A horticultural research institute measures how glasshouse peppers and tomatoes grow. People now do this with a tape and a camera, row by row, too slowly to compare hundreds of plants every week. It needs a crop phenotyping robot that drives along the heating pipes between the rows, records the crop wall in one pass, and brings a sensor close to single fruits and leaves. It must also lift boxed instruments. Nobody rides on it.

One attendant drives it through doors and along the concrete path, then moves it sideways to the next row. Making it low enough for the doors must take no tools. The institute's technicians must be able to open and repair every drive. The air is humid, but the robot is put away during spraying.

The maker is a small special-machine builder with sheet-metal, welding and turning shops. It has no money for moulds and only two fitters.

| Item | Target or limit |
|---|---|
| Volume | 2 a year |
| Pipes (given) | 51 mm, 550 mm centres, tops 100 mm above the floor |
| Crop face (given) | 450 mm from the row's centre line |
| Depth cameras (given) | 90 x 25 x 25 mm, two M3 at 45 mm, 69° view along the long side |
| Crop recorded in one pass | 1.1 to 2.9 m high, images overlapping by 20% |
| Close-up tool | 5 kg, ISO 9409-1-50-4-M6, at the crop face from 0.8 to 3.2 m |
| Instrument load | 455 kg, raised to 2.7 m |
| Width; length in use | 0.9 m; 2.5 m |
| Height through doors | 2.2 m |
| Own mass | 650 kg |
| Speed in the row | 0.8 m/s |
| Position along the row | read to 1 mm |
| Supply | site's 24 V chargers; 3 h at 700 W average |
| Tipping, raised and loaded | not below 5° sideways |
| Cost | €60,000 each |

**Design reasoning**

**What the brief fixes**

The pipes set a 550 mm track, while the load goes to 2.7 m. Heavy things therefore belong low down. Three load cases govern: 455 kg leaving the lowest position, the same load fully raised, and 5 kg on an outstretched arm. With an estimated 490 kg of its own, the loaded robot weighs 945 kg.

**Getting up to the crop**

1. *Two-stage scissors.* A single stage would need arms about 2.5 m long, as long as the whole machine may be. Two stages with pivots 1,420 mm apart fold to a deck at 565 mm and raise it to 3.0 m. The 88.9 x 38.1 x 3 mm S355 tubes leave 11.1 mm between the folded stages, which the rest pads and their rubber facings fill.

2. *One hydraulic ram.* Near flat, 1 mm of ram raises the deck 6.8 mm, so 4.46 kN of load asks 30 kN. Deck, scissors, arm and friction bring that to about 40 kN. At 160 bar a 50 mm bore gives 31 kN and fails; 63 mm gives 50 kN. Taken alone over the full 1,607 mm, the 40 mm rod buckles at about 100 kN. The stroke takes 2.2 l from a 3.3 l tank. A shut seat valve holds the height.

3. *A deck pinned at one end.* Fully raised, the deck's supports stand only 540 mm apart at the mast end, and a centred load hangs beyond them. From the load alone, the top sliders push up with about 3 kN each while the fixed pivots pull down. The deck is therefore pinned at that end, as a plain seat would lift off. The acetal top sliders run between bars, the bottom ones in channels.

**Pipes, path and sideways**

4. *One wheelset for both surfaces.* Retractable road wheels would add a mechanism. Instead, 100 mm flanged rollers and 200 mm tyres share each drum. On the pipes the tyres hang 50 mm clear of the floor. If one wheelset took the whole weight, 4.6 kN a side would act 90 mm from the bearings and put about 82 N/mm² into the drum. This reverses with every turn, so fatigue at the sprocket's weld and the press fits must be worked out before release.

5. *Drive.* A 370 W gearmotor gives 16 N m, or 320 N at the rollers; 945 kg at 2% rolling resistance needs 185 N. Equal 14-tooth sprockets keep the chain's guard 3 mm above the roller tread, clear of the pipe bends.

6. *Knowing the place.* A measuring wheel on the undriven drum ignores drive slip and gives 0.44 mm a pulse. A sensor 115 mm ahead of the rollers finds the pipe's end. The last 2 m are driven at 0.2 m/s, because stopping from 1 m/s in 115 mm would take 4.3 m/s².

7. *Sideways.* Turning this length in the path is awkward. Two jacks instead swing four small wheels down and lift the robot 20 mm. At touchdown each side needs 4.6 kN x 57 / 56 mm = 4.7 kN; its jack pulls 9.7 kN. The attendant then pushes by hand: 96 N empty and 185 N loaded at 2%; the starting force must be measured.

**Seeing the whole crop wall**

8. *Three cameras on a mast.* From 685 mm away, each upright camera sees 0.94 m of crop. Two with 20% overlap cover 1.7 m, short of the required 1.8 m. Three at 664 mm pitch overlap by 30%. A fourth, lower one looks under them. One camera on a moving carriage would need several passes. The mast leads into the row, and a curved shield keeps the opposite row's leaves off the cameras.

9. *Folding.* A 60 mm slotted profile lets cameras be moved and needs only sawing, drilling and tapping. The upper mast folds over the deck after star knobs are loosened. Its 2,485 mm brace must then shorten to 1,110 mm. Two tubes can't get below half their length, so there are three, with 1,410 mm of travel.

**An arm that can be repaired**

10. *Built from bought drives.* A complete bought arm would save much work, but its joints would be closed to the technicians. Ours has six joints in only two sizes, which limits patterns, boards and spares. Each has a frameless motor, a strain wave gear, a brake and a board under a screwed cap.

11. *Torque.* Stretched level, with its centre 100 mm beyond the flange, the payload asks 5 x 9.81 x 1.04 = 51 N m at the shoulder, and the links an estimated 58. The motor gives 1.6 x 101 x 0.75 = 121 N m. At wrist 1 the payload needs 11 N m and the wrist itself about 2, against the gear's mean limit of 14. Both margins, 12 and 1 N m, rest on guessed masses: these must be worked out, and a stronger motor or gear chosen if they ask more. The shoulder brake must hold about 1 N m on the motor shaft; its clutch slips at 2.

12. *Links.* The upper arm is an 82.55 x 3 mm aluminium tube. At 150 N m its bored end sees only 12 N/mm², so stiffness governs.

**Power, leads and hoses**

13. Two 12 V, 110 Ah lead-acid batteries stand between the chassis webs. Lithium would save weight, but the price aim and the need for low ballast favour lead. They feed the pump and drive directly, and an inverter for the computer, router and arm cabinet.

14. The arm's supply and bus run through its hollow joints. The tip camera's lead runs outside with a long bight. Deck leads follow the scissor tubes, and one clipped hose reaches the ram. Camera leads come down the mast.

**Making two a year**

- Chassis, deck, cabinet and console: laser-cut steel, bent where needed, welded and powder-coated. No fixed tooling.
- Scissors: sawn tube with laser-cut lugs. Centre bosses are bored in line after welding, so distortion doesn't misalign the pins.
- Scissor end pins: 42CrMo4, hardened and ground, in bronze bushes.
- Axles, drums, rollers and joint shafts: sawn or turned steel. The axles and the drums' roller seats are ground.
- Joint housings: sand-cast A356, then milled and bored. From solid, a large one would start as a 5 kg block. The elbow's cavity is wider than its openings, so it needs a core.
- Camera mounts, joint caps and controller box: laser-sintered PA12, as two robots can't pay for moulds.
- Bought: motors, gears, bearings, hydraulics, batteries, cameras, computer, switchgear and the kit's two lashing straps.

**Assembly and service**

1. Weld and coat the chassis; fit the transfer frames, motor, wheelsets and chain.
2. Fit pump, switchgear, batteries, computer and inverter.
3. Pin scissors and ram together on the bench, slide them into their guides, then add deck, load stops and cabinet.
4. Build and test each joint on the bench; bolt down the arm's base, then plug the joined arm onto it.
5. Add control stand, mast and brace, then router and controller; lay the remaining leads and test the stops.

For service, two pins block the lower sliders and hold the deck at about 2.35 m. With their cover and clamps off, the batteries then lift straight out. With no power, a hand pump raises the deck and a pull handle lowers it.

**Check against the brief**

| Target | Verdict |
|---|---|
| 2 a year | Not shown: the two fitters' hours must be added up. No injection moulds or press tools; the castings need patterns |
| Pipes | Met: about 5 mm flange play each way |
| Crop record | Met by geometry: 1.0 to 3.2 m, 30% overlap |
| Given cameras | Met: mounts have two M3 holes at 45 mm |
| Tool | 5 kg isn't shown yet (point 11). Specified flange and reach met: shoulder height moves from 0.87 to 3.3 m, and the crop face is 550 mm from the base axis, within the two links' 817 mm. With the deck down, the shoulder joint must be turned to the mast end, or it meets the control stand's screen |
| Instrument load | Lift force (40 of 50 kN) and 3.0 m height met by calculation; the strength of scissor tubes, pins and welds must be worked out before the load test |
| Width; length | Met: 0.80 of 0.9 m; 2.26 of 2.5 m |
| Door height | Met: 1.97 of 2.2 m folded, without tools |
| Mass | Met on estimate: 490 kg, perhaps 550 kg when built, of 650 kg; to be weighed |
| Speed | Met with the deck down: 1 m/s against 0.8 m/s. Held to 0.2 m/s with the deck more than 400 mm up, and in the row's last 2 m |
| Position | Resolution met: 0.44 mm; accuracy over a whole row to be tested |
| 3 h at 700 W | Missed by the sum: 2.1 of 2.64 kWh is 80% discharge, and lead-acid gives less at this current: about 75%, or 1.98 kWh. To stay at 80% discharge takes 2,100 / (24 x 0.75 x 0.8) = 146 Ah, and a tenth in hand for the guessed 75% makes 160 Ah. Single blocks that size are too tall for the 200 mm under the cover, so two pairs of 80 Ah in a longer bay, its room to be worked out, then a test |
| Tipping at 5° | To be tested: about 8° with the centre of mass near 2 m and midway between the pipes; the arm's reach, an off-centre load and the scissors' lean must be worked out first |
| Repairable drives | Missed in part: the arm's joints open with screws and their boards can be changed, but their stators and wave generators are bonded and need heat to come out; screwed clamps must replace the bond, and their room in the joints be worked out. The rotors, bonded too, are then changed with their shafts |
| Cost | Not costed; lead-acid, two joint sizes and no injection moulds serve it |
| Humid air | Not shown: axles and scissor pins are bare steel, and fans draw damp air into the arm cabinet; rust protection and condensation must be worked out |
| Site's chargers | 24 V, 16 A socket fitted; the institute must be asked for their plug, current and lead-acid setting |

Weak spots; where no change is named, the institute must be asked whether it can work so:

- The full load must be centred; fully raised, each 100 mm nearer the stand end adds 0.4 kN to each top slider. Loose, it could slide off: at 5° it pushes sideways with 4.46 x sin 5° = 0.39 kN. Four steel stops on the deck rails' outer faces therefore stand 35 mm above the rails, and four angle brackets block its ends. Two 25 mm lashing straps from the robot's kit are threaded through the side stops and pulled tight over it. A box must be 0.34 to 0.39 m wide, to meet the end brackets and fit between the side stops, and at least 0.51 m long, to lie under both straps. Any other must be fastened to a pallet of that size, 40 mm thick so that a wide box clears the side stops.
- The load shares the deck with the arm. It has 0.84 m between its end stops, and the arm and its coiled spare leads must be held clear of it.
- On tyres, the full load needs 185 N against 160 N rated. The gearmotor must give over 18.5 N m, at 153 rpm or more to keep 0.8 m/s on the pipes; until then, only short runs are allowed.
- There is no bumper or scanner, so an attendant stays with it. It could still run someone down: a safety scanner at each end must stop travel that way, with a field longer than the measured stopping distance, and be tried among leaves, which may trip it. At the console the attendant stands in one field himself, so toward him it may only creep at 0.2 m/s while he holds a button.
- Nothing senses a folded mast. The deck must stay down then, by rule. Raised by mistake, it would break the mast near the attendant, so a switch at the hinge must block raising, and the arm, which could hit it too, until the mast stands. The hand pump gets past it, so a lock that frees its lever only with the mast up must be worked out.
- Splashed at 230 V, plain units risk a shock. The sockets have lids and are IP44, as are the two plugs in them. Computer, inverter and the router's plug-in supply are not splash-proof: they need a drip-proof housing, with its room and cooling worked out.
- The tip camera's outside lead limits repeated wrist turns.

**Next**

The model that follows has none of these changes yet.

1. Before its release: scanners, mast switch, hand pump's lock and the housing for the 230 V units, as people could be hurt. The motor controller's nine terminals and the arm computer's six are all taken, so scanners and switch need more inputs, to be worked out with their places and leads.
2. Also before release: the battery bay, as it alters the chassis, the gearmotor, rust protection, and the strength of drums and scissors.
3. Before patterns are ordered: the joints' clamps and the arm's torques (point 11), as another motor or gear would alter the housings.
4. With all of them in: mass, length and tipping again, and a first costing.

design.py (build123d, millimetres) builds the pieces and their assembly, and ends with product, the parts list, where each made piece names the folder of its shop programs. Part 1 of 7:

FILE: design.py
"""Glasshouse crop phenotyping robot: a pipe-rail trolley with a hydraulic scissor lift, a folding camera mast and a six-axis arm."""

import math
from collections import defaultdict, namedtuple
from contextlib import contextmanager
from functools import cache, wraps
from itertools import accumulate
from types import SimpleNamespace as Sizes

from build123d import *


X, Y, Z = Vector(1, 0, 0), Vector(0, 1, 0), Vector(0, 0, 1)
SIDES = (-1, 1)

# Stock sheet and plate
THIN, SKIN, LIGHT, SHEET, WALL, PLATE, STOUT, HEAVY, LUG, THICK = 1.52, 1.9, 2.28, 3.04, 4.76, 6.35, 7.94, 9.53, 12.7, 15.88
TUBE_WALL = 3
BEND_R = {THIN: 2, SKIN: 2, LIGHT: 2.5, SHEET: 4, WALL: 6}
PITCH = {2.5: 0.45, 3: 0.5, 4: 0.7, 5: 0.8, 6: 1, 8: 1.25, 10: 1.5, 12: 1.75, 16: 2, 20: 2.5}
CLEAR = {3: 3.4, 4: 4.5, 5: 5.5, 6: 6.6, 8: 9, 10: 11, 12: 13.5}
SINK = 2.24  # head of an ISO 10642 screw, in diameters
PRESS = 0.01  # on the diameter of a pressed seat
SNUG = 0.975  # a rubber ring's free size against its seat
GLUE = 0.02  # gap round a bonded seat
FLOAT = 0.8  # play between welded frames
WASHER_T, WAVE_T, SERRATED_T = 1.6, 0.5, 0.7
EARTH_LUG = (0.8, 20, 5.6)  # ring terminal: its thickness, its reach from the screw, and its barrel
CLINCH = {3: (6.3, 1.5, 4.2), 4: (7.9, 2, 5.4), 6: (11, 4, 8.7)}  # body, its height, and the hole of a self-clinching nut

# Chassis
LENGTH, WIDTH, CORNER = 1540, 780, 42
FLOOR_Z, TOP_Z = 82, 262
UNDER_Z = TOP_Z - PLATE
SKIRT_H = UNDER_Z - FLOOR_Z
END_W = 600
WEB_Y = 180
TRAY_X, TRAY_Z = (-442, 388), 58
TRAY_TOP = TRAY_Z + SHEET
HATCH_X, HATCH_Y, HATCH_NECK = (-445, 250, 690), 176, 125
COVER_X, COVER_LIP = (-485, 280), (410, -34)  # the lip slopes under the ram, and sheds water past the switchgear
COVER_SCREWS = [(x, s * 150) for x in (COVER_X[0] + 12, COVER_X[1] - 12) for s in SIDES]
RECESS_W, RECESS_H, RECESS_D, RECESS_Z = 204, 98, 45, 169
SWITCH_Y, GAUGE_Y, CHARGE_Y, PANEL_HOLE, LOWERING_Z = -56, 0, 62, 22.5, 100
SWITCH_BODY, SWITCH_FLANGE, SWITCH_SCREWS = (58, 40), (68, 5), [(a * 27, b * 27) for a in SIDES for b in SIDES]
CHARGE_BODY, CHARGE_FLANGE, CHARGE_SCREWS = (40, 20), (62, 5), [(a * 24, b * 24) for a in SIDES for b in SIDES]
MAST_STOP = (60, 232)  # a stop button at the end that leads into the row
LEDGE_HOLE, STAND_HOLE, DECK_HOLE, HOSE_HOLE, LEAD_HOLE_D = (-265, -280), (700, -300), (-675, 240), (-730, 212), 40
WEB_HOLE, WEB_HOLE_X, WEB_HOLE_Z = (80, 40, 14), (-600, 30, 190, 620), 225
WINDOW_X, WINDOW_Z = ((-400, -220), (-110, 50), (160, 350)), (95, 158)
EARTH_AT = (-240, -325)
SPARE_TOP, SPARE_SIDE = [(-730, -277), (130, -372), (750, 0)], [(-140, 238), (120, 238)]  # threads for accessories, each shut by a screw

# Wheelsets, for heating pipes of 51 mm at 550 mm centres
AXLE_X, WHEEL_R, AXLE_D = (-610, 528), 100, 25
TYRE_Y, TYRE_W, RIM_R = 333, 39, 80
ROLLER_Y, ROLLER_R, HUB_R = 197, 50, 45
FLANGE_Y, FLANGE_R = (292, 306, 312), 66  # foot, crest and back of the guide flange: outside the pipes, with 5 mm of play each way
DRUM_D = 44.45  # thin enough that the sprocket's 4 mm weld stays under the chain, which leaves 53.4 mm free
DRUM_SEAT, DRUM_SEAT_D, DRUM_PRESS = 60, 44, 0.05  # both ends are ground in line after that weld, and the rollers are pressed on
WHEEL_BEARING, HUB_PRESS = (AXLE_D, 52, 15), 0.1
INNER_Y = WIDTH / 2 - WALL
AXLE_SHIM, AXLE_PLAY = 1, 0.03
AXLE_HALF = INNER_Y - AXLE_SHIM
CHAIN_PITCH, CHAIN_ROLLER, TEETH, SPROCKET_T, CHAIN_Y = 15.875, 10.16, 14, STOUT, -156  # ISO 606 10B-1
SPROCKET_R = CHAIN_PITCH / 2 / math.sin(math.pi / TEETH)
TIP_R = SPROCKET_R + 3.5
CHAIN_SPAN, CHAIN_RISE = 8 * CHAIN_PITCH, 45
MOTOR_X = AXLE_X[0] - CHAIN_SPAN * math.cos(math.radians(CHAIN_RISE))
MOTOR_Z = WHEEL_R + CHAIN_SPAN * math.sin(math.radians(CHAIN_RISE))
MOTOR_Y, MOTOR_SHAFT, MOTOR_SLIDE = -118, 19, 6  # the motor slides either way to tension the chain
MOTOR_FEET = [(s * 40, y) for s in SIDES for y in (20, 90)]
GUARD_R, GUARD_TOP, GUARD_Y, GUARD_WALL, GUARD_EAR, GUARD_SCREWS = 47, 50, -141, 2.5, 6, [(-105, -4), (58, -4)]  # it stays above the rollers' tread
FEELER_R, FEELER_Y, FEELER_ARM, FEELER_T, FEELER_PIN, FEELER_PLAY = 31.8, 135, 105, 6, 8, 0.5  # measuring wheel, 200 mm round, on an arm that a spring pulls against the drum
FEELER_X, FEELER_Z = AXLE_X[1] - (DRUM_D / 2 + FEELER_R - 0.2), WHEEL_R + FEELER_ARM  # the arm's pivot
FEELER_SCREWS = [(FEELER_X + u, FEELER_Y + 21) for u in (-4, 64)]
HOOK_X, HOOK_Z, HOOK_HOLE, HOOK_EDGE = (9, 69), -45, 3, 4  # the spring's holes in the arm and in the bracket
SPRING_D, SPRING_WIRE, SPRING_L = 8, 0.8, HOOK_X[1] - HOOK_X[0] - 2 * HOOK_EDGE
SENSOR_X, SENSOR_Y, SENSOR_Z, SENSOR_D, SENSOR_L, SENSOR_PLATE_Z = 725, -275, 60, 30, 70, 95  # at each end a sensor looks down on a pipe from 10 mm

# Transfer wheels: a shaft runs along each side, and swings two wheels down and outward, so that they land on their whole tread and roll as they lift
LEG_Y, LEG_Z, LEG_L = 325, 112, 92
LEG_SHAFT, LEG_SHAFT_X, LEG_BOLTS = 38.1, (-500, 415), (34, 20)
BULKHEAD_X, BULKHEAD_SLOT_Y, LEG_IN = (-425, 400), 245, 75
LEG_X = [x - s * LEG_IN for x, s in zip(BULKHEAD_X, SIDES)]
JACK_X, JACK_BORE, JACK_STROKE, JACK_SHUT = -474, 32, 80, 200
JACK_EYE, JACK_EYE_PLAY, JACK_PIN, JACK_PIN_L, WHEEL_BOLT = 20, 1.5, 16, 40, 12  # the welded forks leave each eye that play
LEVER = JACK_STROKE / 2
JACK_Y, JACK_Z = LEG_Y - LEVER - JACK_SHUT, LEG_Z + LEVER  # the barrel's eye
FORK_X = [JACK_X + s * (JACK_EYE + HEAVY) / 2 for s in SIDES]
SMALL_WHEEL_R, SMALL_WHEEL_W, SLEEVE_D, SLEEVE_L = 40, 36, 17, 40

# What stands on the tray
BATTERY, BATTERY_X, LEDGE = (393, 175, 190), -215, (12, 19)
BATTERY_Y, BATTERY_PAD, PAD_X = BATTERY[1] / 2, (80, 100, 7), -165  # they go straight down through the hatch, side by side, and a foam pad on each web takes up what room is left
CLAMP_SCREW = BATTERY[0] / 2 + 16
PACK_AT, PACK_FEET, PUMP_D, PUMP_Z, PUMP_STUDS = (192, -98), 45, 127, 70, (-106, -42)
PACK_H, PACK_W, TANK_W = 130, 124, 140
JACK_FEEDS = {s: [(x, s * 40) for x in (-14, 14)] for s in SIDES}  # each jack's two ports, on top of the pump block
LIFT_FEED, PUMP_FEED, TANK_FEED, FEED_Z = -14, 14, 52, 116  # ports in its side: to the ram, and from and to the hand pump
STUD_PITCH, BOOT_D, BOOT_H = 32, 24, 20  # M10 studs under boots, for the lugs of 35 mm2 leads
MODULES = {  # x, y, length, width, height, terminals, studs
    "Motor controller": (300, 118, 150, 105, 50, 9, 3),
    "Fuse box": (115, 124, 190, 100, 60, 3, 5),
    "Minus bar": (86, 47, 144, 46, 30, 1, 4),
    "Main contactor": (134, -5, 80, 52, 75, 1, 2),
    "Safety relay": (325, 20, 90, 45, 80, 8, 0),
    "Tilt switch": (215, 20, 60, 45, 35, 1, 0),
}

# Hydraulic lines
HOSE_D, JACK_HOSE_D, HOSE_END_L, BANJO_Z, PORT_THREAD = 13, 10, 45, 10, (14, 1.5, 12)  # ISO 9974 M14x1.5
CLIP_R, CLIP_OFF, CLIP_T, CLIP_W = 9, 17, 2, 15  # a lined clip's loop, its distance from the screw, its tab and its width
HOSE_BOSS, HOSE_BOSS_THREAD = 14, 9
BAY_HOSE_Y, BAY_CLIP_X, WEB_CLIP = 272, (40, -140, -320), (-650, 165)
TWIN_CLAMP, TWIN_PITCH, TWIN_AT = (30, 36, 24), 20, (-115, 230)
TUBE_CLIP_X, HOSE_ARM_X, HOSE_ARM_Y, INNER_CLIP_X = (-600, -510), -260, 55, (240, 300)
HAND_PUMP, HAND_PUMP_AT, HAND_PUMP_SCREW, HAND_PUMP_PORT = (56, 40, 66), (212, 322), (42, 18), (13, -46)

# Scissors: two stages that fold flat
GUIDE_H, GUIDE_W, GUIDE_X = 76.2, 25.4, (-245, 765)
PIVOT_X, STAGE = 710, 100
PIVOT_Z = TOP_Z + GUIDE_H / 2
KNEE_Z, HEAD_Z = PIVOT_Z + STAGE, PIVOT_Z + 2 * STAGE
ARM_W, ARM_H, ARM_SHORT = 38.1, 88.9, 55
OUTER_Y, INNER_ARM_Y = 156, 112
LUG_OFF = ARM_W / 2 - TUBE_WALL - LUG / 2
EYE_R, TONGUE_H, TONGUE_L = 26, 76, 90
NOSE_X, NOSE_Z = 31, 58
TUBE_HALF = PIVOT_X - ARM_SHORT - WALL
PIN_D, BUSH_D, CROSS_D, PIN_OUT = 28, 32, 41.275, 18
BUSH_FLANGE = 2 * LUG_OFF - LUG - 0.6
SLIDER_SHAFT, SLIDER = 31.75, (50, 18, GUIDE_H - 2 * PLATE - FLOAT)
SLIDER_HOLE, SLIDER_BORE, SLIDER_CORNER, SLIDER_TRAVEL = 32, 14, 5, 880
SLIDER_CHAMFER = 4  # clears the guide bars' seams and the channels' roots
PROP_D, PROP_L, PROP_X, PROP_IN = 9.525, 90, (-225, 340), 15.5  # service pins: stowed at the first place; at the second they block the sliders under a raised deck
BOSS_D, CENTRE_BUSH, CENTRE_BUSH_L, CENTRE_PIN = 44.45, 32, 35, 25
CENTRE_PIN_L, CENTRE_PILOT = 50, 10  # each frame's two bosses are bored in line after welding, and the pin's shoulder stands in that bore
REST, REST_X, FACING_T = (60, 19.05, STOUT), 610, 3.2  # folded, the upper stage lies on four faced pads, close to the pins that carry the deck
RAM_FOOT, RAM_HEAD = (540, KNEE_Z - 152), (-339, KNEE_Z + 109)
RAM_BORE, RAM_STROKE, RAM_PIN, RAM_EYE_R, RAM_DIMPLE = 63, 690, 25, 30, 3
RAM_SPARE = 10  # what is left of its stroke when the scissors lie on their pads
OIL, OIL_WATTS, RAM_SPEED = 16, 3400, 70  # N/mm2 at the relief valve, what the pump makes of its motor's 4 kW, and mm/s at 13 l/min
RAM_L = math.dist(RAM_FOOT, RAM_HEAD)
RAM_HALF = INNER_ARM_Y - ARM_W / 2 - LUG
TIE_W, TIE_T, LEAD_TIE_X = 7.6, 1.2, {"lower outer": (-480, -100, 480), "upper outer": (-440, -60, 520)}

# Deck
DECK_L, DECK_W, DECK_Z, DECK_H = 1480, 402, 565, 110
DECK_IN = DECK_W / 2 - SHEET
DECK_END = DECK_L / 2 - SHEET
BAR_W, BAR_H = 19.05, 12.7
BAR_Z = [HEAD_Z + s * (GUIDE_H / 2 - PLATE + BAR_H / 2) for s in SIDES]
BRACKET_SCREW_Z = 42
RAIL, RAIL_SCREWS = 40, (-640, -220, 200, 630)
RAIL_Y = DECK_W / 2 - RAIL / 2
BEAM_X, CAP_T = (546, 712), 4
BASE_AT, BASE_TURN = (606, 100), 3
ARM_PLATE_SCREWS = [(x, y) for x in BEAM_X for y in (30, 160)]
LOAD_STOP, LOAD_STOP_X, LOAD_STOP_SCREW = (90, -17, 55), (-240, 240), 30  # its width, and its foot and top from the rail's middle
LOAD_SLOT, LOAD_END_X = (30, 6, 38), 420  # for a 25 mm lashing strap; the end stops' faces
BASE_Z = DECK_Z + 2 * RAIL + THICK

# Slotted profile, 8 mm slot, with M6 slot nuts
SLOT, LIP, SLOT_W, SLOT_DEPTH, CORE_D, SUNK, NUT_L = 8.2, 2.5, 16.5, 9, 6.8, 7, 18

# Arm cabinet
CABINET_X, CABINET_Z, CABINET = -599, 720, (218, 460, 296)
DOOR_D, DOOR_SCREWS, DOOR_CAP = 12, [(s * 100, 205) for s in SIDES], (-182, 150)
DOOR_LAP, DOOR_SEAL, DOOR_SQUEEZE = 4.5, 3, 0.9  # the door laps over the shell, whose edge beds in a foam gasket
FLOOR_EARTH, DOOR_EARTH, EARTH_BOSS = (-20, -190), (-110, 60), 14
CABINET_LEGS = [(a * 76, b * 140) for a in SIDES for b in SIDES]
CABINET_SCREWS = [(a * 114, b * RAIL_Y) for a in SIDES for b in SIDES]
VENT, VENT_AT, VENT_HOLE, VENT_SCREW = 144, (-30, 220), 116, 64
BLANK, BLANK_AT = (146, 84), (-8, 55)
BLANK_SCREWS = [(a * 66, b * 35) for a in (-1, 0, 1) for b in SIDES]
HANDLE_SPAN = 120
CABINET_UNITS = {"Arm power supply": (-95, 115, 180, 130, 70, 6), "Arm computer": (100, 115, 170, 150, 55, 6), "Arm contactor": (0, 235, 100, 60, 70, 5)}

# Control stand
POST_X, POST_Y, POST_D, POST_Z = 812, 203, 34.925, (72, 903)
STAND_BOLT_Y, STAND_BOLT_Z = 153, (104, 211)
CONSOLE_X, CONSOLE_W, CONSOLE_TOP, CONSOLE_CUT = (785, 852), 446, 998, 17
CONSOLE_H = CONSOLE_TOP - POST_Z[1] - 2 * SHEET
HOOP_D, HOOP_WALL, HOOP_R, HOOP_TOP, HOOP_IN = 28.575, 2.4, 70, 1093, 50
CONTROL_X, CONSOLE_LEAD_Y, CONSOLE_LEAD_D = 822, 172, 16
CONTROLS = {"Stop button": (36,), "Control knob": (-100, 105), "Push button": (-150, -45, 150)}
CHART_W, CHART_SCREWS = 400, [(s * 190, z) for s in SIDES for z in (928, 973)]
CHART = [(785, 906), (785, 1030), (752, 1062), (752, 1222), (775, 1246)]
TRIM = 4
CROSSBAR, CROSSBAR_Z, CROSSBAR_SCREWS = 25.4, 610, (110, 60)
PENDANT, PENDANT_Z, HOLDER_T = (38, 300, 232), 558, 10
SCREEN, SCREEN_Z, VESA = (22, 300, 170), 712, 75

# Mast
MAST, STRUT = 60, 30
MAST_X, MAST_Y, MAST_TOP = -LENGTH / 2 - MAST / 2, 297, 2823
FOOT_Z, FOOT_Y, FOOT_BOLTS = 167, -309, (-205, 200, 245)
BLOCK, BLOCK_W, HINGE_Z = (22.225, 76.2), MAST - 0.6, 1286
HINGE_X = -LENGTH / 2 + BLOCK[0] / 2
SPLIT_Z = HINGE_Z + BLOCK[0] / 2 + 0.3
FOLD = 87
CHEEK_SCREWS = [(MAST_X + s * STRUT / 2 - HINGE_X, z) for s in SIDES for z in (35, 78)]
KNOB_AT = (MAST_X + STRUT / 2 - HINGE_X, -60)
BLOCK_SCREWS = [(s * STRUT / 2, z) for s in SIDES for z in (-25, -52)]
STRUT_Z, LEAN = 1150, 30
STATION_Z, CAMERA_PITCH = TOP_Z + 486, 664
CAMERA_Z = [STATION_Z + k * CAMERA_PITCH for k in (1, 2, 3)]
OUTRIGGER, CAMERA_X, CAMERA_SCREWS = 260, -32, 45
OUTRIGGER_TIES = {CAMERA_Z[1]: 65, CAMERA_Z[2]: 190}  # from the mast
TRACKER_X, TRACKER_SCREWS, TRACKER_FOOT = 22, 50, 24
ANGLE, ANGLE_HOLE = 42, 23
SHIELD_Z, SHIELD_T, SHIELD_R, SHIELD_FLATS, SHIELD_TURNS, SHIELD_SEAM = (1235, 2820), 3, 400, (130, 48, 34), (20, 38), 1
RIB_Z, RIB_H, TOP_RIB_Z, TOP_RIB_H = (1314, 1770, 2350), 20, 2792, 56
LOW_CAMERA_X, LOW_CAMERA_Z, CLIP_Z = -48, 1055, (1400, 1715, 2045, 2300)

# Telescopic brace
BRACE_FOOT, BRACE_HEAD = (705, 300), (-742, 2320)
BRACE_L = math.dist(BRACE_FOOT, BRACE_HEAD)
BRACE_TUBES = {"outer": (50.8, -20, 995), "middle": (44.45, 790, 1735), "inner": (38.1, 1500, BRACE_L + 14)}
BRACE_KNOB, COLLAR_H, BOLT_HOLE = 32, 5, 10.2
BRACE_SIDE_HOLE = {"outer": 15, "middle": 15, "inner": 70}  # from each tube's upper end
BRACE_STAGES = {"middle": ("outer", 690), "inner": ("middle", 720)}  # the tube that it slides in, and how far
STOP_SLOT, STOP_SPARE = 6.35, 1  # under each stage a screw runs in a slot, so that the tubes can't pull apart
SHOE_GAP, SHOE_SCREW, SPACER_WALL = 25.8, 27, 2.7
BRACE_CHEEK_SCREWS = [(MAST_X + STRUT / 2 - BRACE_HEAD[0], s * 20) for s in SIDES]
KNOB_STUD = 15

# Electronics on the crop-side ledge
PC, PC_X, STRAP_X, STRAP_T, STRAP_Z = (357, 172, 350), -482, (-608, -367), 1.5, 249
STRAP_FOOT = -WIDTH / 2 + PC[1] + 15
BACKPLATE_X, BACKPLATE_Y, BACKPLATE_H, BACKPLATE_SCREWS = (-219, 345), -222, 241, (-203, -30, 150, 320)
INVERTER, INVERTER_AT = (432, 97, 200), (29, 125)
STRIP, STRIP_AT = (333, 42, 55), (31, 272)
ROUTER, ROUTER_AT, ROUTER_Z = (243, 34, 165), (-63, -363), 33
BOX, BOX_AT, LID_H, BOX_WALL = (264, 140, 83), (516, -308), 16, 3
BOX_SCREWS = [(a * (BOX[0] / 2 - 9), b * (BOX[1] / 2 - 9)) for a in SIDES for b in SIDES]
BOARD, BOARD_CORNER, BOARD_T, BOARD_Z = (120, 80), 3, 1.6, 12
BOARD_SCREWS = [(a * (BOARD[0] / 2 - 5), b * (BOARD[1] / 2 - 5)) for a in SIDES for b in SIDES]
GLANDS, BOX_PLUG, BOX_LAMP, LAMP_D = [(-1, -22), (-1, 8), (1, 10)], (-1, 38), (1, 38), 8

# Arm
SHOULDER_H, UPPER_ARM, FOREARM, FOREARM_OFF, WRIST_OFF, WRIST_DROP, TOOL_OFF = 162.5, 425, 392.2, 7, 133.3, 99.7, 99.6
BASE_R, BASE_BOLT_R, BASE_FLANGE, BASE_LEAD_Z = 74.5, 66, 14, 16
DOWEL, DOWEL_L, DOWEL_OUT, DOWELS = 8, 20, 7, [(0, s * 60) for s in SIDES]
UPPER_TUBE, FORE_TUBE, TUBE_SEAT, FLARE = 82.55, 73.025, 25, 18
TUBE_BORE, TUBE_PIN, TUBE_PIN_L = {UPPER_TUBE: 77.2, FORE_TUBE: 67.7}, 4, 6  # each end of a tube is bored, and a pin clocks the piece bonded into it
# A link plugs into a socket and is held by radial screws under a rubber band.
WIDE = Sizes(name="Large", outside=54, collar=51.5, bore=44, inside=36, width=14, screw=5, screws=8, length=16)
ELBOW = Sizes(name="Elbow", outside=46, collar=43.5, bore=36, inside=28, width=14, screw=5, screws=6, length=16)
NARROW = Sizes(name="Small", outside=36.5, collar=34, bore=30, inside=25, width=9, screw=3, screws=4, length=8)
# A joint lies along z
# Its gear is a hat-type unit with its own crossed roller bearing, SHG-25-100-2SO or SHG-14-100-2SO: the second row holds the unit's sizes.
LARGE = Sizes(name="Large", socket=WIDE, r=58, axis_z=63.4, branch=74.4, floor=58.5, rim=123, slant=12, top=140, crown=9,
              mouth=55, gear_l=34, brim=3.3, hat=44, ring_w=18.7, spline=42.5, spline_w=10, cup=31.8, bolt=4, bolt_r=51, bolts=12, out_r=38.5,
              gear_z=37, bolt_l=30, out_l=25, head_z=-4, flange_z=-3.5, recess=33, shoulder=47, seal=45, nose=10, hollow=7.5, tube=12.7, bush=15.875,
              ball=(25, 37, 7), web_z=51, stator=(26.5, 42.5), stator_z=(55, 80), hub=15, plate_z=82, plate_r=50, cavity=54,
              post_r=46.3, standoff=25, star=24, clip=(23.9, 1.2, 3), plug_r=35, lead_r=35, lead_z=92, lead_d=13)
SMALL = Sizes(name="Small", socket=NARROW, r=38.5, axis_z=51, branch=WRIST_DROP - 51, floor=38.5, rim=94, slant=18, top=108, crown=6,
              mouth=35, gear_l=23.5, brim=2.4, hat=24, ring_w=14.1, spline=25, spline_w=6, cup=18.3, bolt=3, bolt_r=32, bolts=8, out_r=22,
              gear_z=31, bolt_l=25, out_l=16, head_z=2, flange_z=2, recess=25, shoulder=31.5, seal=27.5, nose=7, hollow=5.5, tube=9.525, bush=12.7,
              ball=(17, 26, 5), web_z=41, stator=(16.5, 27.5), stator_z=(44, 60), hub=10, plate_z=62, plate_r=34.5, cavity=35,
              post_r=30.5, standoff=20, star=16, clip=(16.2, 1, 2.3), lead_r=25, lead_z=72, lead_d=12)
JOINT = {"Large": LARGE, "Small": SMALL}
SOCKET = {s.name: s for s in (WIDE, ELBOW, NARROW)}
RATIO, JOINT_GAP, DISC_T, CAP_WALL, CAP_SEAT, LEAD_IN = 101, 1, 3, 2.5, 17, 0.5  # a 100:1 gear whose circular spline is the output
OUT_BOLTS, COUNTERBORE, SEAL_Z, SEAL_W = 8, 7.5, 2, 8
INSERT, INSERT_SUNK, INSERT_SPARE = {3: (5, 8), 4: (6, 10)}, 0.3, 2  # the gear's screws go into steel inserts in the casting: their outer thread and length
GASKET_T, GASKET_GAP, SEAL_LIP, SEAL_SEAT = 2, 1.6, 0.3, 0.15  # the gasket is squeezed by a fifth, the lip seals by a sixth
POSTS, BRAKE_ANGLE, LEAD_ANGLE, RING_SCREW_ANGLE = (60, 180, 300), 120, 255, 240
BOARD_SPACER = (10, 6, 7)  # its length, stud and thread: three of them clamp a joint's board, and carry the cap
STAR_TEETH, STAR_FLANK, STAR_UNDERCUT, BRAKE_PIN = 4, 22, 2.5, 4
RING_H, RING_GAP, RING_R, SHAFT_FLAT, CLIP_GAP = 4, 2.5, 13, 1, 3
# A wrist has no height for upright chain plugs: they lie flat, in right-angle Micro-Fit 3.0 sockets
TOP_PLUG, UNDER_PLUG = (-4, 22), (20, -9)  # the sockets' mouths, which look along -x and +y
PEG_D, PEG_BACK = 3, 4.7  # a socket's peg, behind its mouth
PLUG_W, PLUG_UP, PLUG_RUN = 10, 4, 17  # a plug's width, the height of its cores off the board, and how far they run out from the mouth
CABLE_TUBE_WALL, CABLE_TUBE_PLAY, CABLE_TUBE_STOP, TUBE_BUSH_L = 0.9, 0.05, 1.5, 6.35
FRICTION_T, FRICTION_W, STAR_T, CLUTCH_SPRING_H = 1.21, 3.5, LIGHT, 1.5
SOLENOID, SOLENOID_OUT, SOLENOID_SCREWS = (11, 18, 13), 8, (-6, 6)
BASE_H = SHOULDER_H - LARGE.axis_z
ELBOW_Z = LARGE.branch - FOREARM_OFF
LONG_BRANCH = WRIST_OFF - FOREARM_OFF - SMALL.axis_z
TOOL_L = TOOL_OFF - SMALL.axis_z
TOOL_FACE, TOOL_PILOT, TOOL_CIRCLE = 63, 31.5, 50  # ISO 9409-1-50-4-M6
TOOL_FLOOR, TOOL_SOCKET_Z, TOOL_HOLE = 15 - TOOL_L, 25 - TOOL_L, 10
TOOL_BOARD_R, TOOL_POSTS, TOOL_POST_R, TOOL_SPACER, TOOL_PLUGS = 27, (75, 180, 285), 22, (6, 6, 5), (-10, 19)
STRAP_ALONG, STRAP_W, USB_D = {"upper arm": 148, "forearm": 105}, 25, 4.5
LIDAR_D, LIDAR_T, LIDAR_OUT, LIDAR_UP = 61, 26, 46, 12
MOUNT_TAIL, MOUNT_W, MOUNT_TIE_X = -50, 22, -41
TRIPOD_D, TRIPOD_PITCH, TRIPOD_L = 6.35, 1.27, 12.7  # ISO 1222, 1/4-20 UNC

# ---------------------------------------------------------------- sketches and features

Hole = namedtuple("Hole", "at way d depth kind sink pitch through", defaults=(0, 0, False))
HOLES, PROFILES = [], []


def piece(make):
    """Builds a piece once, and keeps its drilled holes, threads and turned profile with it."""

    @cache
    @wraps(make)
    def built(*size):
        HOLES.clear(), PROFILES.clear()
        solid = make(*size)
        solid.holes, solid.profiles = list(HOLES), list(PROFILES)
        return solid

    return built


def polar(r, angle, z=0):
    return Vector(r * math.cos(math.radians(angle)), r * math.sin(math.radians(angle)), z)


def ring_of(r, count, z=0, start=0):
    return [polar(r, start + 360 * k / count, z) for k in range(count)]


def aim(at, way, x=None):
    return Location(Plane(origin=at, x_dir=x, z_dir=way))


def across(y):
    """The upright plane along the trolley: sketches in x and z, which grow toward -y."""
    return Plane.XZ.offset(-y)


def outline(points):
    """A face through corners (u, v) or rounded corners (u, v, radius)."""
    stops = []
    for before, (u, v, *r), after in zip(points[-1:] + points[:-1], points, points[1:] + points[:1]):
        corner = Vector(u, v)
        if r and r[0]:
            a, b = (Vector(*before[:2]) - corner).normalized(), (Vector(*after[:2]) - corner).normalized()
            half = math.radians(a.get_angle(b)) / 2
            stops.append([corner + a * (r[0] / math.tan(half)), corner + (a + b).normalized() * (r[0] / math.sin(half) - r[0]), corner + b * (r[0] / math.tan(half))])
        else:
            stops.append([corner])
    edges = [Edge.make_three_point_arc(*s) for s in stops if len(s) == 3]
    edges += [Edge.make_line(s[-1], t[0]) for s, t in zip(stops, stops[1:] + stops[:1]) if (s[-1] - t[0]).length > 1e-6]
    return Face(Wire(edges))


def belt(circles):
    """A face drawn tight round circles (u, v, radius), anticlockwise."""
    ways = [math.atan2(b[1] - a[1], b[0] - a[0]) - math.acos((a[2] - b[2]) / math.dist(a[:2], b[:2])) for a, b in zip(circles, circles[1:] + circles[:1])]
    on = lambda c, way: Vector(c[0] + c[2] * math.cos(way), c[1] + c[2] * math.sin(way))
    edges = [Edge.make_line(on(a, w), on(b, w)) for a, b, w in zip(circles, circles[1:] + circles[:1], ways)]
    edges += [Edge.make_three_point_arc(on(c, v), on(c, v + (w - v) % math.tau / 2), on(c, w)) for c, v, w in zip(circles, ways[-1:] + ways[:-1], ways) if c[2]]
    return Face(Wire(edges))


def oblong(u0, u1, v0, v1, r=0):
    return outline([(u0, v0, r), (u1, v0, r), (u1, v1, r), (u0, v1, r)])


def centred(w, h, r=0):
    return oblong(-w / 2, w / 2, -h / 2, h / 2, r)


def slotted_hole(u, v, d, slide):
    """A hole that lets its screw slide either way along u."""
    return belt([(u + s * slide, v, d / 2) for s in SIDES])


def strip(path, t, r=None):
    """The section of a bent sheet: one face follows the path, and the metal lies to its left. A corner may name its own inner radius."""
    points = [Vector(*p[:2]) for p in path]
    lefts = [Z.cross(b - a).normalized() for a, b in zip(points, points[1:])]
    near, far = [], []
    for p, given, a, b in zip(points, path, lefts[:1] + lefts, lefts + lefts[-1:]):
        turn = a.cross(b).Z
        inner = given[2] if len(given) > 2 else r or BEND_R[t]
        radii = (0, 0) if abs(turn) < 1e-9 else (inner + t, inner) if turn > 0 else (inner, inner + t)
        q = p + (a + b) * (t / (1 + a.dot(b)))
        near.append((p.X, p.Y, radii[0]))
        far.append((q.X, q.Y, radii[1]))
    return outline(near + far[::-1])


def pad(face, plane, depth, mode=Mode.ADD):
    extrude(plane * face, depth, dir=plane.z_dir, mode=mode)


def pocket(face, plane, depth):
    pad(face, plane, depth, Mode.SUBTRACT)


def block(x0, x1, y0, y1, z0, z1, r=0, mode=Mode.ADD):
    pad(oblong(x0, x1, y0, y1, r), Plane.XY.offset(z0), z1 - z0, mode)


def rod(points, way, d, length, mode=Mode.ADD):
    with Locations(*[aim(p, way) for p in points]):
        Cylinder(d / 2, length, align=(Align.CENTER, Align.CENTER, Align.MIN), mode=mode)


def pierce(points, way, d, depth):
    """Round holes that come with the blank: cut by the laser, printed or bought."""
    rod(points, way, d, depth, Mode.SUBTRACT)


def spin(points, at=Location(), mode=Mode.ADD):
    """Revolves the half section (r, z) about z."""
    plane = Plane(at)
    revolve((Plane.XZ * outline(points)).moved(at), Axis(plane.origin, plane.z_dir), mode=mode)


def turn(points, edge=0.5):
    """A turned body: its half section runs anticlockwise, and its square outside corners get a lead-in chamfer."""
    profile = []
    for before, p, after in zip(points[-1:] + points[:-1], points, points[1:] + points[:1]):
        corner = Vector(*p[:2])
        a, b = Vector(*before[:2]) - corner, Vector(*after[:2]) - corner
        if len(p) == 2 and p[0] > 0 and b.cross(a).Z > 0 and abs(a.dot(b)) < 1e-6 and min(a.length, b.length) > 2.5 * edge:
            profile += [tuple(corner + v.normalized() * edge)[:2] for v in (a, b)]
        else:
            profile.append(p)
    PROFILES.append(profile)
    spin(profile)


def drill_shape(d, depth, sink=0):
    mouth = [(sink / 2, -1), (sink / 2, 0), (d / 2, (sink - d) / 2)] if sink else [(d / 2, -1)]
    return [(0, -1), *mouth, (d / 2, depth), (0, depth + 0.3 * d)]


def drill(points, way, d, depth, sink=0, kind="drilled"):
    """Drilled or reamed holes, with the drill's point and a countersink."""
    for p in points:
        HOLES.append(Hole(tuple(p), tuple(way), d, depth, kind, sink))
        spin(drill_shape(d, depth, sink), aim(p, way), Mode.SUBTRACT)


def tap(points, way, d, depth, through=False, pitch=None):
    """Tapped holes; a blind one is drilled three pitches deeper."""
    pitch = pitch or PITCH[d]
    for p in points:
        HOLES.append(Hole(tuple(p), tuple(way), d, depth, "tapped", 0, pitch, through))
        core, floor = round(d - pitch + 0.01, 1) / 2, depth + 3 * pitch
        end = [(0, depth)] if through else [(core, depth), (core, floor), (0, floor + 0.6 * core)]
        spin([(0, -0.5), (d / 2, -0.5), (d / 2, depth), *end], aim(p, way), Mode.SUBTRACT)


def threaded(points, way, d, depth, pitch=None, male=False):
    """The threaded holes or studs of a bought part."""
    HOLES.extend(Hole(tuple(p), tuple(way), d, depth, "male" if male else "tapped", 0, pitch or PITCH[d]) for p in points)
    rod(points, way, d, depth, Mode.ADD if male else Mode.SUBTRACT)


def hexagon(flats, z0, z1, mode=Mode.ADD):
    pad(outline([tuple(p)[:2] for p in ring_of(flats / math.sqrt(3), 6)]), Plane.XY.offset(z0), z1 - z0, mode)


def at_z(points, z):
    return [(x, y, z) for x, y in points]


def at_y(points, y):
    return [(x, y, z) for x, z in points]


def at_x(points, x):
    return [(x, y, z) for y, z in points]


# ---------------------------------------------------------------- lengths of stock, along z


@piece
def make_bar(d, length, wall=0):
    with BuildPart() as part:
        rod([(0, 0, 0)], Z, d, length)
        if wall:
            pierce([(0, 0, 0)], Z, d - 2 * wall, length)
    return part.part


def box_tube(w, h, wall, z0, z1):
    plane = Plane.XY.offset(z0)
    pad(centred(w, h, 2 * wall), plane, z1 - z0)
    pocket(centred(w - 2 * wall, h - 2 * wall, wall), plane, z1 - z0)


def slots(size):
    return (-STRUT / 2, STRUT / 2) if size == MAST else (0,)


def slotted(size):
    """The section of a square slotted profile."""
    half, rim = size / 2, []
    notch = [(SLOT / 2, 0), (SLOT / 2, LIP), (SLOT_W / 2, LIP), (SLOT_W / 2, 4.75), (4, SLOT_DEPTH)]
    side = [(-half, -half, 2)] + [(c + s * u, v - half) for c in slots(size) for s in SIDES for u, v in notch[::-s]]
    hollow, cross = [], [(27, -4.5), (27, 4.5), (19, 4.5), (19, 8.5), (8.5, 8.5), (8.5, 19), (4.5, 19)]
    for _ in range(4):
        rim, hollow = rim + side, hollow + cross
        side, cross = [(-v, u, *r) for u, v, *r in side], [(-v, u) for u, v in cross]
    voids = [Wire.make_circle(CORE_D / 2, Plane((u, v, 0))) for u in slots(size) for v in slots(size)]
    if size == MAST:
        voids.append(outline(hollow).outer_wire())
    if size == RAIL:
        voids += [oblong(a * 14 - 3.5, a * 14 + 3.5, b * 14 - 3.5, b * 14 + 3.5, 1).outer_wire() for a in SIDES for b in SIDES]
    return Face(outline(rim).outer_wire(), voids)


def tap_core(points, way, depth=22):
    """An M8 thread in the profile's own core hole."""
    HOLES.extend(Hole(tuple(p), tuple(way), 8, depth, "tapped", 0, PITCH[8]) for p in points)
    pierce(points, way, 8, depth)


def sunk_holes(places, size):
    """Across the profile, along -y, for countersunk screws whose heads lie down in the slot."""
    drill([(0, size / 2, z) for z in places], -Y, 16, SUNK - 0.8)
    drill([(0, size / 2 - SUNK, z) for z in places], -Y, CLEAR[6], size, SINK * 6)


@piece
def make_profile_cap(size):
    with BuildPart() as part:
        pad(centred(size, size, 2), Plane.XY, CAP_T)
        if size == MAST:
            for w, h in ((34, 17 / SNUG), (17 / SNUG, 34)):
                pad(centred(w, h), Plane.XY, -10)
        else:
            rod([(0, 0, 0)], -Z, CORE_D / SNUG ** 3, 10)
    return part.part


@piece
def make_tube_plug(d, wall):
    r = (d / 2 - wall) / SNUG
    with BuildPart() as part:
        spin([(0, -4), (d / 2, -4, 2), (d / 2, 0), (r, 0), (r, 14, 2), (0, 14)])
    return part.part


@piece
def make_tapped_post(length, depth):
    with BuildPart() as part:
        rod([(0, 0, 0)], -Z, 12.7, length)
        tap([(0, 0, 0)], -Z, 6, depth)
    return part.part


# ---------------------------------------------------------------- standard parts

HEADS = {"ISO4762": {3: 5.5, 4: 7, 5: 8.5, 6: 10, 8: 13, 10: 16, 12: 18}, "ISO7380": {3: 5.7, 4: 7.6, 5: 9.5, 6: 10.5, 8: 14}}
FLATS = {6: 10, 8: 13, 10: 16, 12: 18}


@piece
def make_screw(standard, d, length):
    with BuildPart() as part:
        tip = [(0, -length), (0.4 * d, -length), (d / 2, 0.1 * d - length)]
        if standard == "ISO10642":
            spin([*tip, (d / 2, (1 - SINK) * d / 2), (SINK * d / 2, 0), (0, 0)])
            hexagon(0.62 * d, -0.44 * d, 0, Mode.SUBTRACT)
        elif standard == "ISO4026":
            spin([*tip, (d / 2, 0), (0, 0)])
            hexagon(0.5 * d, -0.4 * d, 0, Mode.SUBTRACT)
        elif standard == "ISO4017":
            spin([*tip, (d / 2, 0), (0, 0)])
            hexagon(FLATS[d], 0, 0.63 * d)
        elif standard == "ISO4762":
            r = HEADS[standard][d] / 2
            spin([*tip, (d / 2, 0), (r, 0), (r, 0.9 * d), (0.9 * r, d), (0, d)])
            hexagon(0.8 * d, 0.45 * d, d, Mode.SUBTRACT)
        elif standard == "ISO7380":
            r = HEADS[standard][d] / 2
            spin([*tip, (d / 2, 0), (r, 0), (r, 0.08 * d), (0.8 * r, 0.36 * d), (0.45 * r, 0.55 * d), (0, 0.55 * d)])
            hexagon(0.62 * d, 0.2 * d, d, Mode.SUBTRACT)
        else:
            spin([*tip, (d / 2, 0), (0.96 * d, 0), (0.96 * d, 0.4 * d), (0.6 * d, 0.75 * d), (0, 0.75 * d)])
            block(-0.5 * d, 0.5 * d, -0.1 * d, 0.1 * d, 0.4 * d, d, mode=Mode.SUBTRACT)
            block(-0.1 * d, 0.1 * d, -0.5 * d, 0.5 * d, 0.4 * d, d, mode=Mode.SUBTRACT)
    return part.part


@piece
def make_lock_nut(d):
    with BuildPart() as part:
        hexagon(FLATS[d], 0, 0.85 * d)
        rod([(0, 0, 0)], Z, 0.94 * FLATS[d], 1.14 * d)
        pierce([(0, 0, 0)], Z, d, 2 * d)
    return part.part


@piece
def make_clinch_nut(d):
    body, height, shank = CLINCH[d]
    with BuildPart() as part:
        spin([(d / 2, -0.9), (shank / 2, -0.9), (shank / 2, 0), (body / 2, 0), (body / 2, height), (d / 2, height)])
    return part.part


@piece
def make_earth_lug():
    t, reach, barrel = EARTH_LUG
    with BuildPart() as part:
        pad(belt([(0, 0, 5.5), (reach / 2 + 2, 0, 2)]), Plane.XY, t)
        rod([(reach / 2, 0, barrel / 2 + 0.2)], X, barrel, reach / 2)
        pierce([(0, 0, 0)], Z, 6.4, t)
    return part.part


@piece
def make_dowel(d, length):
    r, edge = d / 2, d / 10
    with BuildPart() as part:
        spin([(0, 0), (r - edge, 0), (r, edge), (r, length - edge), (r - edge, length), (0, length)])
    return part.part


@piece
def make_slot_nut(threads=1):
    """Its origin lies on the profile's face, over its first thread, and x runs along the slot."""
    with BuildPart() as part:
        half = [(3.9, -0.5), (3.9, -LIP), (7.8, -LIP), (7.8, -4.6), (4.6, -7.8)]
        pad(outline(half + [(-u, v) for u, v in half[::-1]]), Plane.YZ.offset(NUT_L / 2), -threads * NUT_L)
        threaded([(-k * NUT_L, 0, -0.5) for k in range(threads)], -Z, 6, 7.3)
    return part.part


@piece
def make_shoulder_screw(d, length, thread, reach):
    """ISO 7379, with its origin on the shoulder."""
    with BuildPart() as part:
        spin([(0, 0), (d / 2, 0), (d / 2, length), (0.73 * d, length), (0.73 * d, length + 0.64 * d), (0, length + 0.64 * d)])
        threaded([(0, 0, 0)], -Z, thread, reach, male=True)
        hexagon(d / 2, length + 0.25 * d, length + d, Mode.SUBTRACT)
    return part.part


@piece
def make_ring(inner, outer, height):
    with BuildPart() as part:
        spin([(inner, 0), (outer, 0), (outer, height), (inner, height)])
    return part.part


@piece
def make_grommet(hole, t):
    """It is pushed into its hole from above."""
    r, lip = hole / 2, 2.5
    with BuildPart() as part:
        spin([(r - lip, -lip), (r - 0.5, -lip), (r + 1.2, 0), (r / SNUG, 0), (r / SNUG, t), (r + 3, t), (r + 3, t + lip, 1), (r - lip, t + lip, 1)])
    return part.part


def raceway(bore, outside, width, gap):
    """The line between a ball bearing's rings; its balls are drawn as a ridge on the inner one."""
    r, ball = bore / 2 + 0.16 * (outside - bore) + gap, 0.15 * (outside - bore)
    return [(r, 0), (r, 0.25 * width - gap), (r + ball, 0.25 * width - gap), (r + ball, 0.75 * width + gap), (r, 0.75 * width + gap), (r, width)]


def make_inner_ring(bore, outside, width):
    return make_ring(bore / 2, bore / 2 + 0.16 * (outside - bore), width)


def make_outer_ring(bore, outside, width):
    return make_ring(bore / 2 + 0.16 * (outside - bore) + 0.1, outside / 2, width)


@piece
def make_inner_race(bore, outside, width):
    with BuildPart() as part:
        spin([(bore / 2, 0), *raceway(bore, outside, width, 0), (bore / 2, width)])
    return part.part


@piece
def make_outer_race(bore, outside, width):
    with BuildPart() as part:
        spin([(outside / 2, 0), (outside / 2, width), *raceway(bore, outside, width, 0.03)[::-1]])
    return part.part


@piece
def make_panel_nut():
    with BuildPart() as part:
        hexagon(27, 0, 5)
        threaded([(0, 0, 0)], Z, 22, 5, 1.5)
    return part.part


@piece
def make_star_knob():
    with BuildPart() as part:
        spin([(0, 0), (10, 0), (8, 20), (20, 24), (20, 35, 3), (0, 35)])
        pierce(ring_of(24, 6), Z, 14, 36)
        threaded([(0, 0, 0)], -Z, 6, KNOB_STUD, male=True)
    return part.part


@piece
def make_grease_nipple():
    with BuildPart() as part:
        hexagon(7, 0, 3)
        spin([(0, 3), (2.4, 3), (2.4, 5), (3.25, 6.5), (2, 9), (0, 9)])
        threaded([(0, 0, 0)], -Z, 6, 5.5, male=True)
    return part.part


@piece
def make_angled_nipple():
    with BuildPart() as part:
        pad(centred(9, 9, 1.5), Plane.XY, 13)
        spin([(0, 4), (2.4, 4), (2.4, 8.5), (3.25, 10), (2, 12.5), (0, 12.5)], aim((0, 0, 8.5), X))
        threaded([(0, 0, 0)], -Z, 6, 5.5, male=True)
    return part.part


@piece
def make_gland():
    with BuildPart() as part:
        hexagon(19, 0, 3.5)
        spin([(0, 3.5), (7.6, 3.5), (7.6, 5.5), (10.6, 5.5), (10.6, 20), (7.6, 25), (0, 25)])
        rod([(0, 0, 0)], -Z, 16, 8)
        pierce([(0, 0, -8)], Z, 8, 33)
    return part.part


@piece
def make_gland_plug():
    with BuildPart() as part:
        spin([(0, 0), (10, 0), (10, 3, 1), (0, 3)])
        block(-7, 7, -1, 1, 1.5, 3, mode=Mode.SUBTRACT)
        threaded([(0, 0, 0)], -Z, 16, 8, 1.5, male=True)
    return part.part


@piece
def make_lamp():
    with BuildPart() as part:
        spin([(0, 0), (5, 0), (5, 1.5), (2.5, 1.5), (2.5, 4.5, 2), (0, 4.5)])
        threaded([(0, 0, 0)], -Z, LAMP_D, 12, 0.75, male=True)
    return part.part


@piece
def make_lamp_nut():
    with BuildPart() as part:
        hexagon(10, 0, 2)
        threaded([(0, 0, 0)], Z, LAMP_D, 2, 0.75)
    return part.part


@piece
def make_gland_nut():
    with BuildPart() as part:
        hexagon(22, 0, 5)
        threaded([(0, 0, 0)], Z, 16, 5, 1.5)
    return part.part


def studs_of(count):
    return [((k - (count - 1) / 2) * STUD_PITCH, -8) for k in range(count)]


@piece
def make_module(length, width, height, ways, studs=0):
    """A cased unit with a row of terminals, and studs on its lid for the heavy leads, screwed on from behind."""
    with BuildPart() as part:
        block(-length / 2, length / 2, -width / 2, width / 2, 0, height - 8, 4)
        block(6 - length / 2, length / 2 - 6, 2 - width / 2, width / 2 - 18, height - 8, height, 3)
        rod([((k + 1) * length / (ways + 1) - length / 2, width / 2 - 10, height - 8) for k in range(ways)], Z, 8, 8)
        if studs:
            rod(at_z(studs_of(studs), height), Z, BOOT_D, BOOT_H)
        threaded([(s * (length / 2 - 10), 0, 0) for s in SIDES], Z, 5, 10)
    return part.part


# ---------------------------------------------------------------- chassis

SHOE_SCREWS = [(BRACE_FOOT[0] + a * 14, MAST_Y + b * (SHOE_GAP + SHOE_SCREW)) for b in SIDES for a in SIDES]
STRUT_FOOT_X = -LENGTH / 2 + (STRUT_Z - TOP_Z) * math.tan(math.radians(LEAN))
STRUT_SCREWS = [(STRUT_FOOT_X + u, MAST_Y - MAST / 2 - 24) for u in (-42, 12)]
BACKPLATE_FEET = [(x, BACKPLATE_Y - 24) for x in BACKPLATE_SCREWS]
ROUTER_FEET = [(ROUTER_AT[0] + s * 70, ROUTER_AT[1]) for s in SIDES]
BOX_FEET = [(BOX_AT[0] + s * 95, BOX_AT[1]) for s in SIDES]
STRAP_FEET = [(x, STRAP_FOOT) for x in STRAP_X]
MOTOR_SCREWS = [(MOTOR_X + x, MOTOR_Y + y) for x, y in MOTOR_FEET]
CLAMP_SCREWS = [(BATTERY_X + a * CLAMP_SCREW, b * 110) for a in SIDES for b in SIDES]
PACK_SCREWS = [(PACK_AT[0], PACK_AT[1] + s * PACK_FEET) for s in SIDES]
STAND_BOLTS = [(s * STAND_BOLT_Y, z) for s in SIDES for z in STAND_BOLT_Z]
HAND_PUMP_HOLES = [(a * HAND_PUMP_SCREW[0], b * HAND_PUMP_SCREW[1]) for a in SIDES for b in SIDES]
HAND_PUMP_SCREWS = [(HAND_PUMP_AT[0] + x, HAND_PUMP_AT[1] + y) for x, y in HAND_PUMP_HOLES]
BAY_CLIPS = [(x, BAY_HOSE_Y + CLIP_OFF) for x in BAY_CLIP_X]
TWIN_CLAMPS = [(TWIN_AT[0], s * TWIN_AT[1]) for s in SIDES]
WEB_CLIP_BOLT = (WEB_CLIP[0], WEB_CLIP[1] - CLIP_OFF)
GUARD_BOLTS = [(AXLE_X[0] + u, WHEEL_R + v) for u, v in GUARD_SCREWS]


def module_screws(x, y, length, *_):
    return [(x + s * (length / 2 - 10), y) for s in SIDES]

@piece
def make_chassis_top():
    x, y, r = LENGTH / 2, WIDTH / 2, BEND_R[WALL] + WALL
    rear, neck, front = HATCH_X
    with BuildPart() as part:
        half = [(x, y - CORNER, r), (x - CORNER, y, r), (CORNER - x, y, r), (-x, y - CORNER, r)]
        pad(outline(half + [(-u, -v, r) for u, v, r in half]), Plane.XY, PLATE)
        hatch = [(rear, HATCH_Y, 3), (neck, HATCH_Y, 3), (neck, HATCH_NECK, 8), (front, HATCH_NECK, 8)]
        pocket(outline(hatch + [(u, -v, r) for u, v, r in hatch[::-1]]), Plane.XY, PLATE)
        pierce(at_z((LEDGE_HOLE, STAND_HOLE, DECK_HOLE, HOSE_HOLE), 0), Z, LEAD_HOLE_D, PLATE)
        for u, v in MOTOR_SCREWS:
            pocket(slotted_hole(u, v, CLEAR[8], MOTOR_SLIDE), Plane.XY, PLATE)
        pierce(at_z(FEELER_SCREWS, 0), Z, CLEAR[6], PLATE)
        pocket(Pos(*HAND_PUMP_AT) * centred(HAND_PUMP[0] + 1, HAND_PUMP[1] + 1, 3), Plane.XY, PLATE)
        tap(at_z(HAND_PUMP_SCREWS, PLATE), -Z, 8, PLATE, True)
        tap(at_z(COVER_SCREWS + SHOE_SCREWS + STRUT_SCREWS + BACKPLATE_FEET + ROUTER_FEET + BOX_FEET + STRAP_FEET + SPARE_TOP + BAY_CLIPS + TWIN_CLAMPS + [EARTH_AT], PLATE), -Z, 6, PLATE, True)
    return part.part


@piece
def make_chassis_side(side):
    x, y = LENGTH / 2, WIDTH / 2
    path = [(x, END_W / 2), (x, y - CORNER), (x - CORNER, y), (CORNER - x, y), (-x, y - CORNER), (-x, END_W / 2)]
    with BuildPart() as part:
        pad(strip([(side * u, side * v) for u, v in path], WALL), Plane.XY, SKIRT_H)
        pierce([(u, side * y, WHEEL_R - FLOOR_Z) for u in AXLE_X], -side * Y, CLEAR[12], WALL)
        if side < 0:
            pierce([(u, -y, STRAP_Z - 12 - FLOOR_Z) for u in STRAP_X], Y, CLEAR[6], WALL)
            tap([(u, -y, v - FLOOR_Z) for u, v in SPARE_SIDE], Y, 6, WALL, True)
    return part.part


@piece
def make_mast_end_wall():
    with BuildPart() as part:
        pad(oblong(-END_W / 2, END_W / 2, 0, SKIRT_H), Plane.YZ, WALL)
        pierce([(0, y, FOOT_Z - FLOOR_Z) for y in FOOT_BOLTS], X, CLEAR[8], WALL)
        pierce([(0, MAST_STOP[0], MAST_STOP[1] - FLOOR_Z)], X, PANEL_HOLE, WALL)
        pierce([(0, y, z - FLOOR_Z) for y, z in STAND_BOLTS], X, CLEAR[10], WALL)
    return part.part


@piece
def make_stand_end_wall():
    z = RECESS_Z - FLOOR_Z
    with BuildPart() as part:
        pad(oblong(-END_W / 2, END_W / 2, 0, SKIRT_H), Plane.YZ, WALL)
        pocket(oblong(SKIN - RECESS_W / 2, RECESS_W / 2 - SKIN, z - RECESS_H / 2 + SKIN, z + RECESS_H / 2 - SKIN, 4), Plane.YZ, WALL)
        pierce([(0, 0, LOWERING_Z - FLOOR_Z)], X, PANEL_HOLE, WALL)
        pierce([(0, y, z - FLOOR_Z) for y, z in STAND_BOLTS], X, CLEAR[10], WALL)
    return part.part


def pan(w, h, depth, t):
    """A sheet on z = 0 with four flanges that rise to depth; its corners are notched."""
    flat = BEND_R[t] + t
    for size, other, plane in ((w, h, Plane.XZ), (h, w, Plane.YZ)):
        section = strip([(-size / 2, depth), (-size / 2, 0), (size / 2, 0), (size / 2, depth)], t)
        pad(section, plane.offset(flat - other / 2), other - 2 * flat)


@piece
def make_switch_recess():
    with BuildPart() as part:
        pan(RECESS_W, RECESS_H, RECESS_D, SKIN)
        pierce([(GAUGE_Y, 0, 0)], Z, PANEL_HOLE, SKIN)
        for y, (body, _), holes in ((SWITCH_Y, SWITCH_BODY, SWITCH_SCREWS), (CHARGE_Y, CHARGE_BODY, CHARGE_SCREWS)):
            pierce([(y, 0, 0)], Z, body + 1, SKIN)
            drill([(y + u, v, 0) for u, v in holes], Z, CLINCH[4][2], SKIN + 0.5)
    return part.part


@piece
def make_web():
    x = LENGTH / 2 - WALL
    with BuildPart() as part:
        pad(oblong(-x, x, FLOOR_Z, FLOOR_Z + SKIRT_H), Plane.XZ, WALL)
        pad(oblong(TRAY_X[0] - 5, TRAY_X[1] + 5, TRAY_Z - WALL, FLOOR_Z + 20, 5), Plane.XZ, WALL)
        for u, r, top in [*[(u, DRUM_D / 2 + 4, WHEEL_R + DRUM_D / 2 + 4) for u in AXLE_X], (JACK_X, TRAY_X[0] - 5 - JACK_X, JACK_Z + 35)]:
            pocket(outline([(u - r, 0), (u + r, 0), (u + r, top, r), (u - r, top, r)]), Plane.XZ, WALL)
        pierce(at_y([*GUARD_BOLTS, WEB_CLIP_BOLT], 0), -Y, CLEAR[6], WALL)
        for u in WEB_HOLE_X:
            pocket(Pos(u, WEB_HOLE_Z) * centred(*WEB_HOLE), Plane.XZ, WALL)
        for span in WINDOW_X:
            pocket(oblong(*span, *WINDOW_Z, 20), Plane.XZ, WALL)
    return part.part


@piece
def make_web_grommet():
    w, h, r = WEB_HOLE
    grown = lambda by: centred(w + 2 * by, h + 2 * by, r + by)
    with BuildPart() as part:
        for by, z, depth in ((1.2, -2, 2), (0.4, 0, WALL), (3, WALL, 2.5)):
            pad(grown(by), Plane.XY.offset(z), depth)
        pocket(grown(-2.5), Plane.XY.offset(-2), WALL + 4.5)
    return part.part


@piece
def make_tray():
    with BuildPart() as part:
        block(*TRAY_X, -WEB_Y, WEB_Y, 0, SHEET)
        pierce(at_z(PACK_SCREWS, 0), Z, CLEAR[8], SHEET)
        pierce(at_z([p for size in MODULES.values() for p in module_screws(*size)], 0), Z, CLEAR[5], SHEET)
        drill(at_z(CLAMP_SCREWS, 0), Z, CLINCH[6][2], SHEET + 0.5)
    return part.part


@piece
def make_battery_cover():
    with BuildPart() as part:
        block(*COVER_X, -HATCH_Y - 2, HATCH_Y + 2, 0, SKIN, 6)
        pad(strip([(COVER_X[1], 0), (COVER_X[1] + 10, 0), COVER_LIP], SKIN), across(HATCH_NECK - 3), 2 * HATCH_NECK - 6)
        pierce(at_z(COVER_SCREWS, 0), Z, CLEAR[6], SKIN)
    return part.part


@piece
def make_battery_clamp():
    edge = BATTERY[0] / 2 + 0.5 - CLAMP_SCREW
    with BuildPart() as part:
        pad(strip([(edge - LEDGE[0] + 1, LEDGE[1]), (edge, LEDGE[1]), (edge, 0), (7, 0)], LIGHT), across(140), 280)
        pierce([(0, y, 0) for _, y in CLAMP_SCREWS[:2]], Z, CLEAR[6], LIGHT)
    return part.part


@piece
def make_battery_pad():
    length, height, t = BATTERY_PAD
    with BuildPart() as part:
        pad(oblong(-length / 2, length / 2, 0, height, 20), across(t / 2), t)
    return part.part


@piece
def make_guide():
    """A channel along x, open toward +z."""
    with BuildPart() as part:
        h, inner = GUIDE_H / 2, GUIDE_H / 2 - PLATE
        pad(outline([(-h, 0), (h, 0), (h, GUIDE_W), (inner, GUIDE_W), (inner, PLATE), (-inner, PLATE), (-inner, GUIDE_W), (-h, GUIDE_W)]), Plane.YZ, GUIDE_X[1] - GUIDE_X[0])
        drill([(x - GUIDE_X[0], h, PROP_IN) for x in PROP_X], -Y, 10, GUIDE_H + 1)
    return part.part


@piece
def make_battery():  # DIN L6 case with hold-down ledges
    x, y, h = BATTERY[0] / 2, BATTERY[1] / 2, BATTERY[2]
    with BuildPart() as part:
        block(LEDGE[0] - x, x - LEDGE[0], -y, y, 0, h, 6)
        pad(outline([(-x, 0), (x, 0), (x, LEDGE[1], 3), (-x, LEDGE[1], 3)]), across(y - 8), 2 * y - 16)
        for s in SIDES:
            block(s * 160 - 26, s * 160 + 26, 30, y + 1, h - 22, h, mode=Mode.SUBTRACT)
            rod([(s * 155, 58, h - 22)], Z, 18, 19)
        pierce([(k * 50, -20, h) for k in (-2.5, -1.5, -0.5, 0.5, 1.5, 2.5)], -Z, 24, 2)
    return part.part


@piece
def make_power_pack():  # motor with its two studs, pump block with its valves and ports, and tank
    thread, pitch, depth = PORT_THREAD
    with BuildPart() as part:
        block(-28, 28, -PACK_W / 2, PACK_W / 2, 0, PACK_H, 3)
        rod([(-28, 0, PUMP_Z)], -X, PUMP_D, 152)
        rod([(x, 0, PUMP_Z) for x in PUMP_STUDS], Z, BOOT_D, PUMP_D / 2 + BOOT_H / 2)
        pad(oblong(-TANK_W / 2, TANK_W / 2, 4, 140, 16), Plane.YZ.offset(28), 175)
        rod([(0, 0, PACK_H), (150, 0, PACK_H)], Z, 36, 26)
        rod(at_z(JACK_FEEDS[-1] + JACK_FEEDS[1], PACK_H), Z, 14, 6)
        rod([(x, TANK_W / 2 + 8, FEED_Z) for x in (PUMP_FEED, TANK_FEED)], -Y, 14, 20)
        threaded([(LIFT_FEED, PACK_W / 2, FEED_Z)], -Y, thread, depth + 2, pitch)
        threaded([(0, s * PACK_FEET, 0) for s in SIDES], Z, 8, 16)
    return part.part
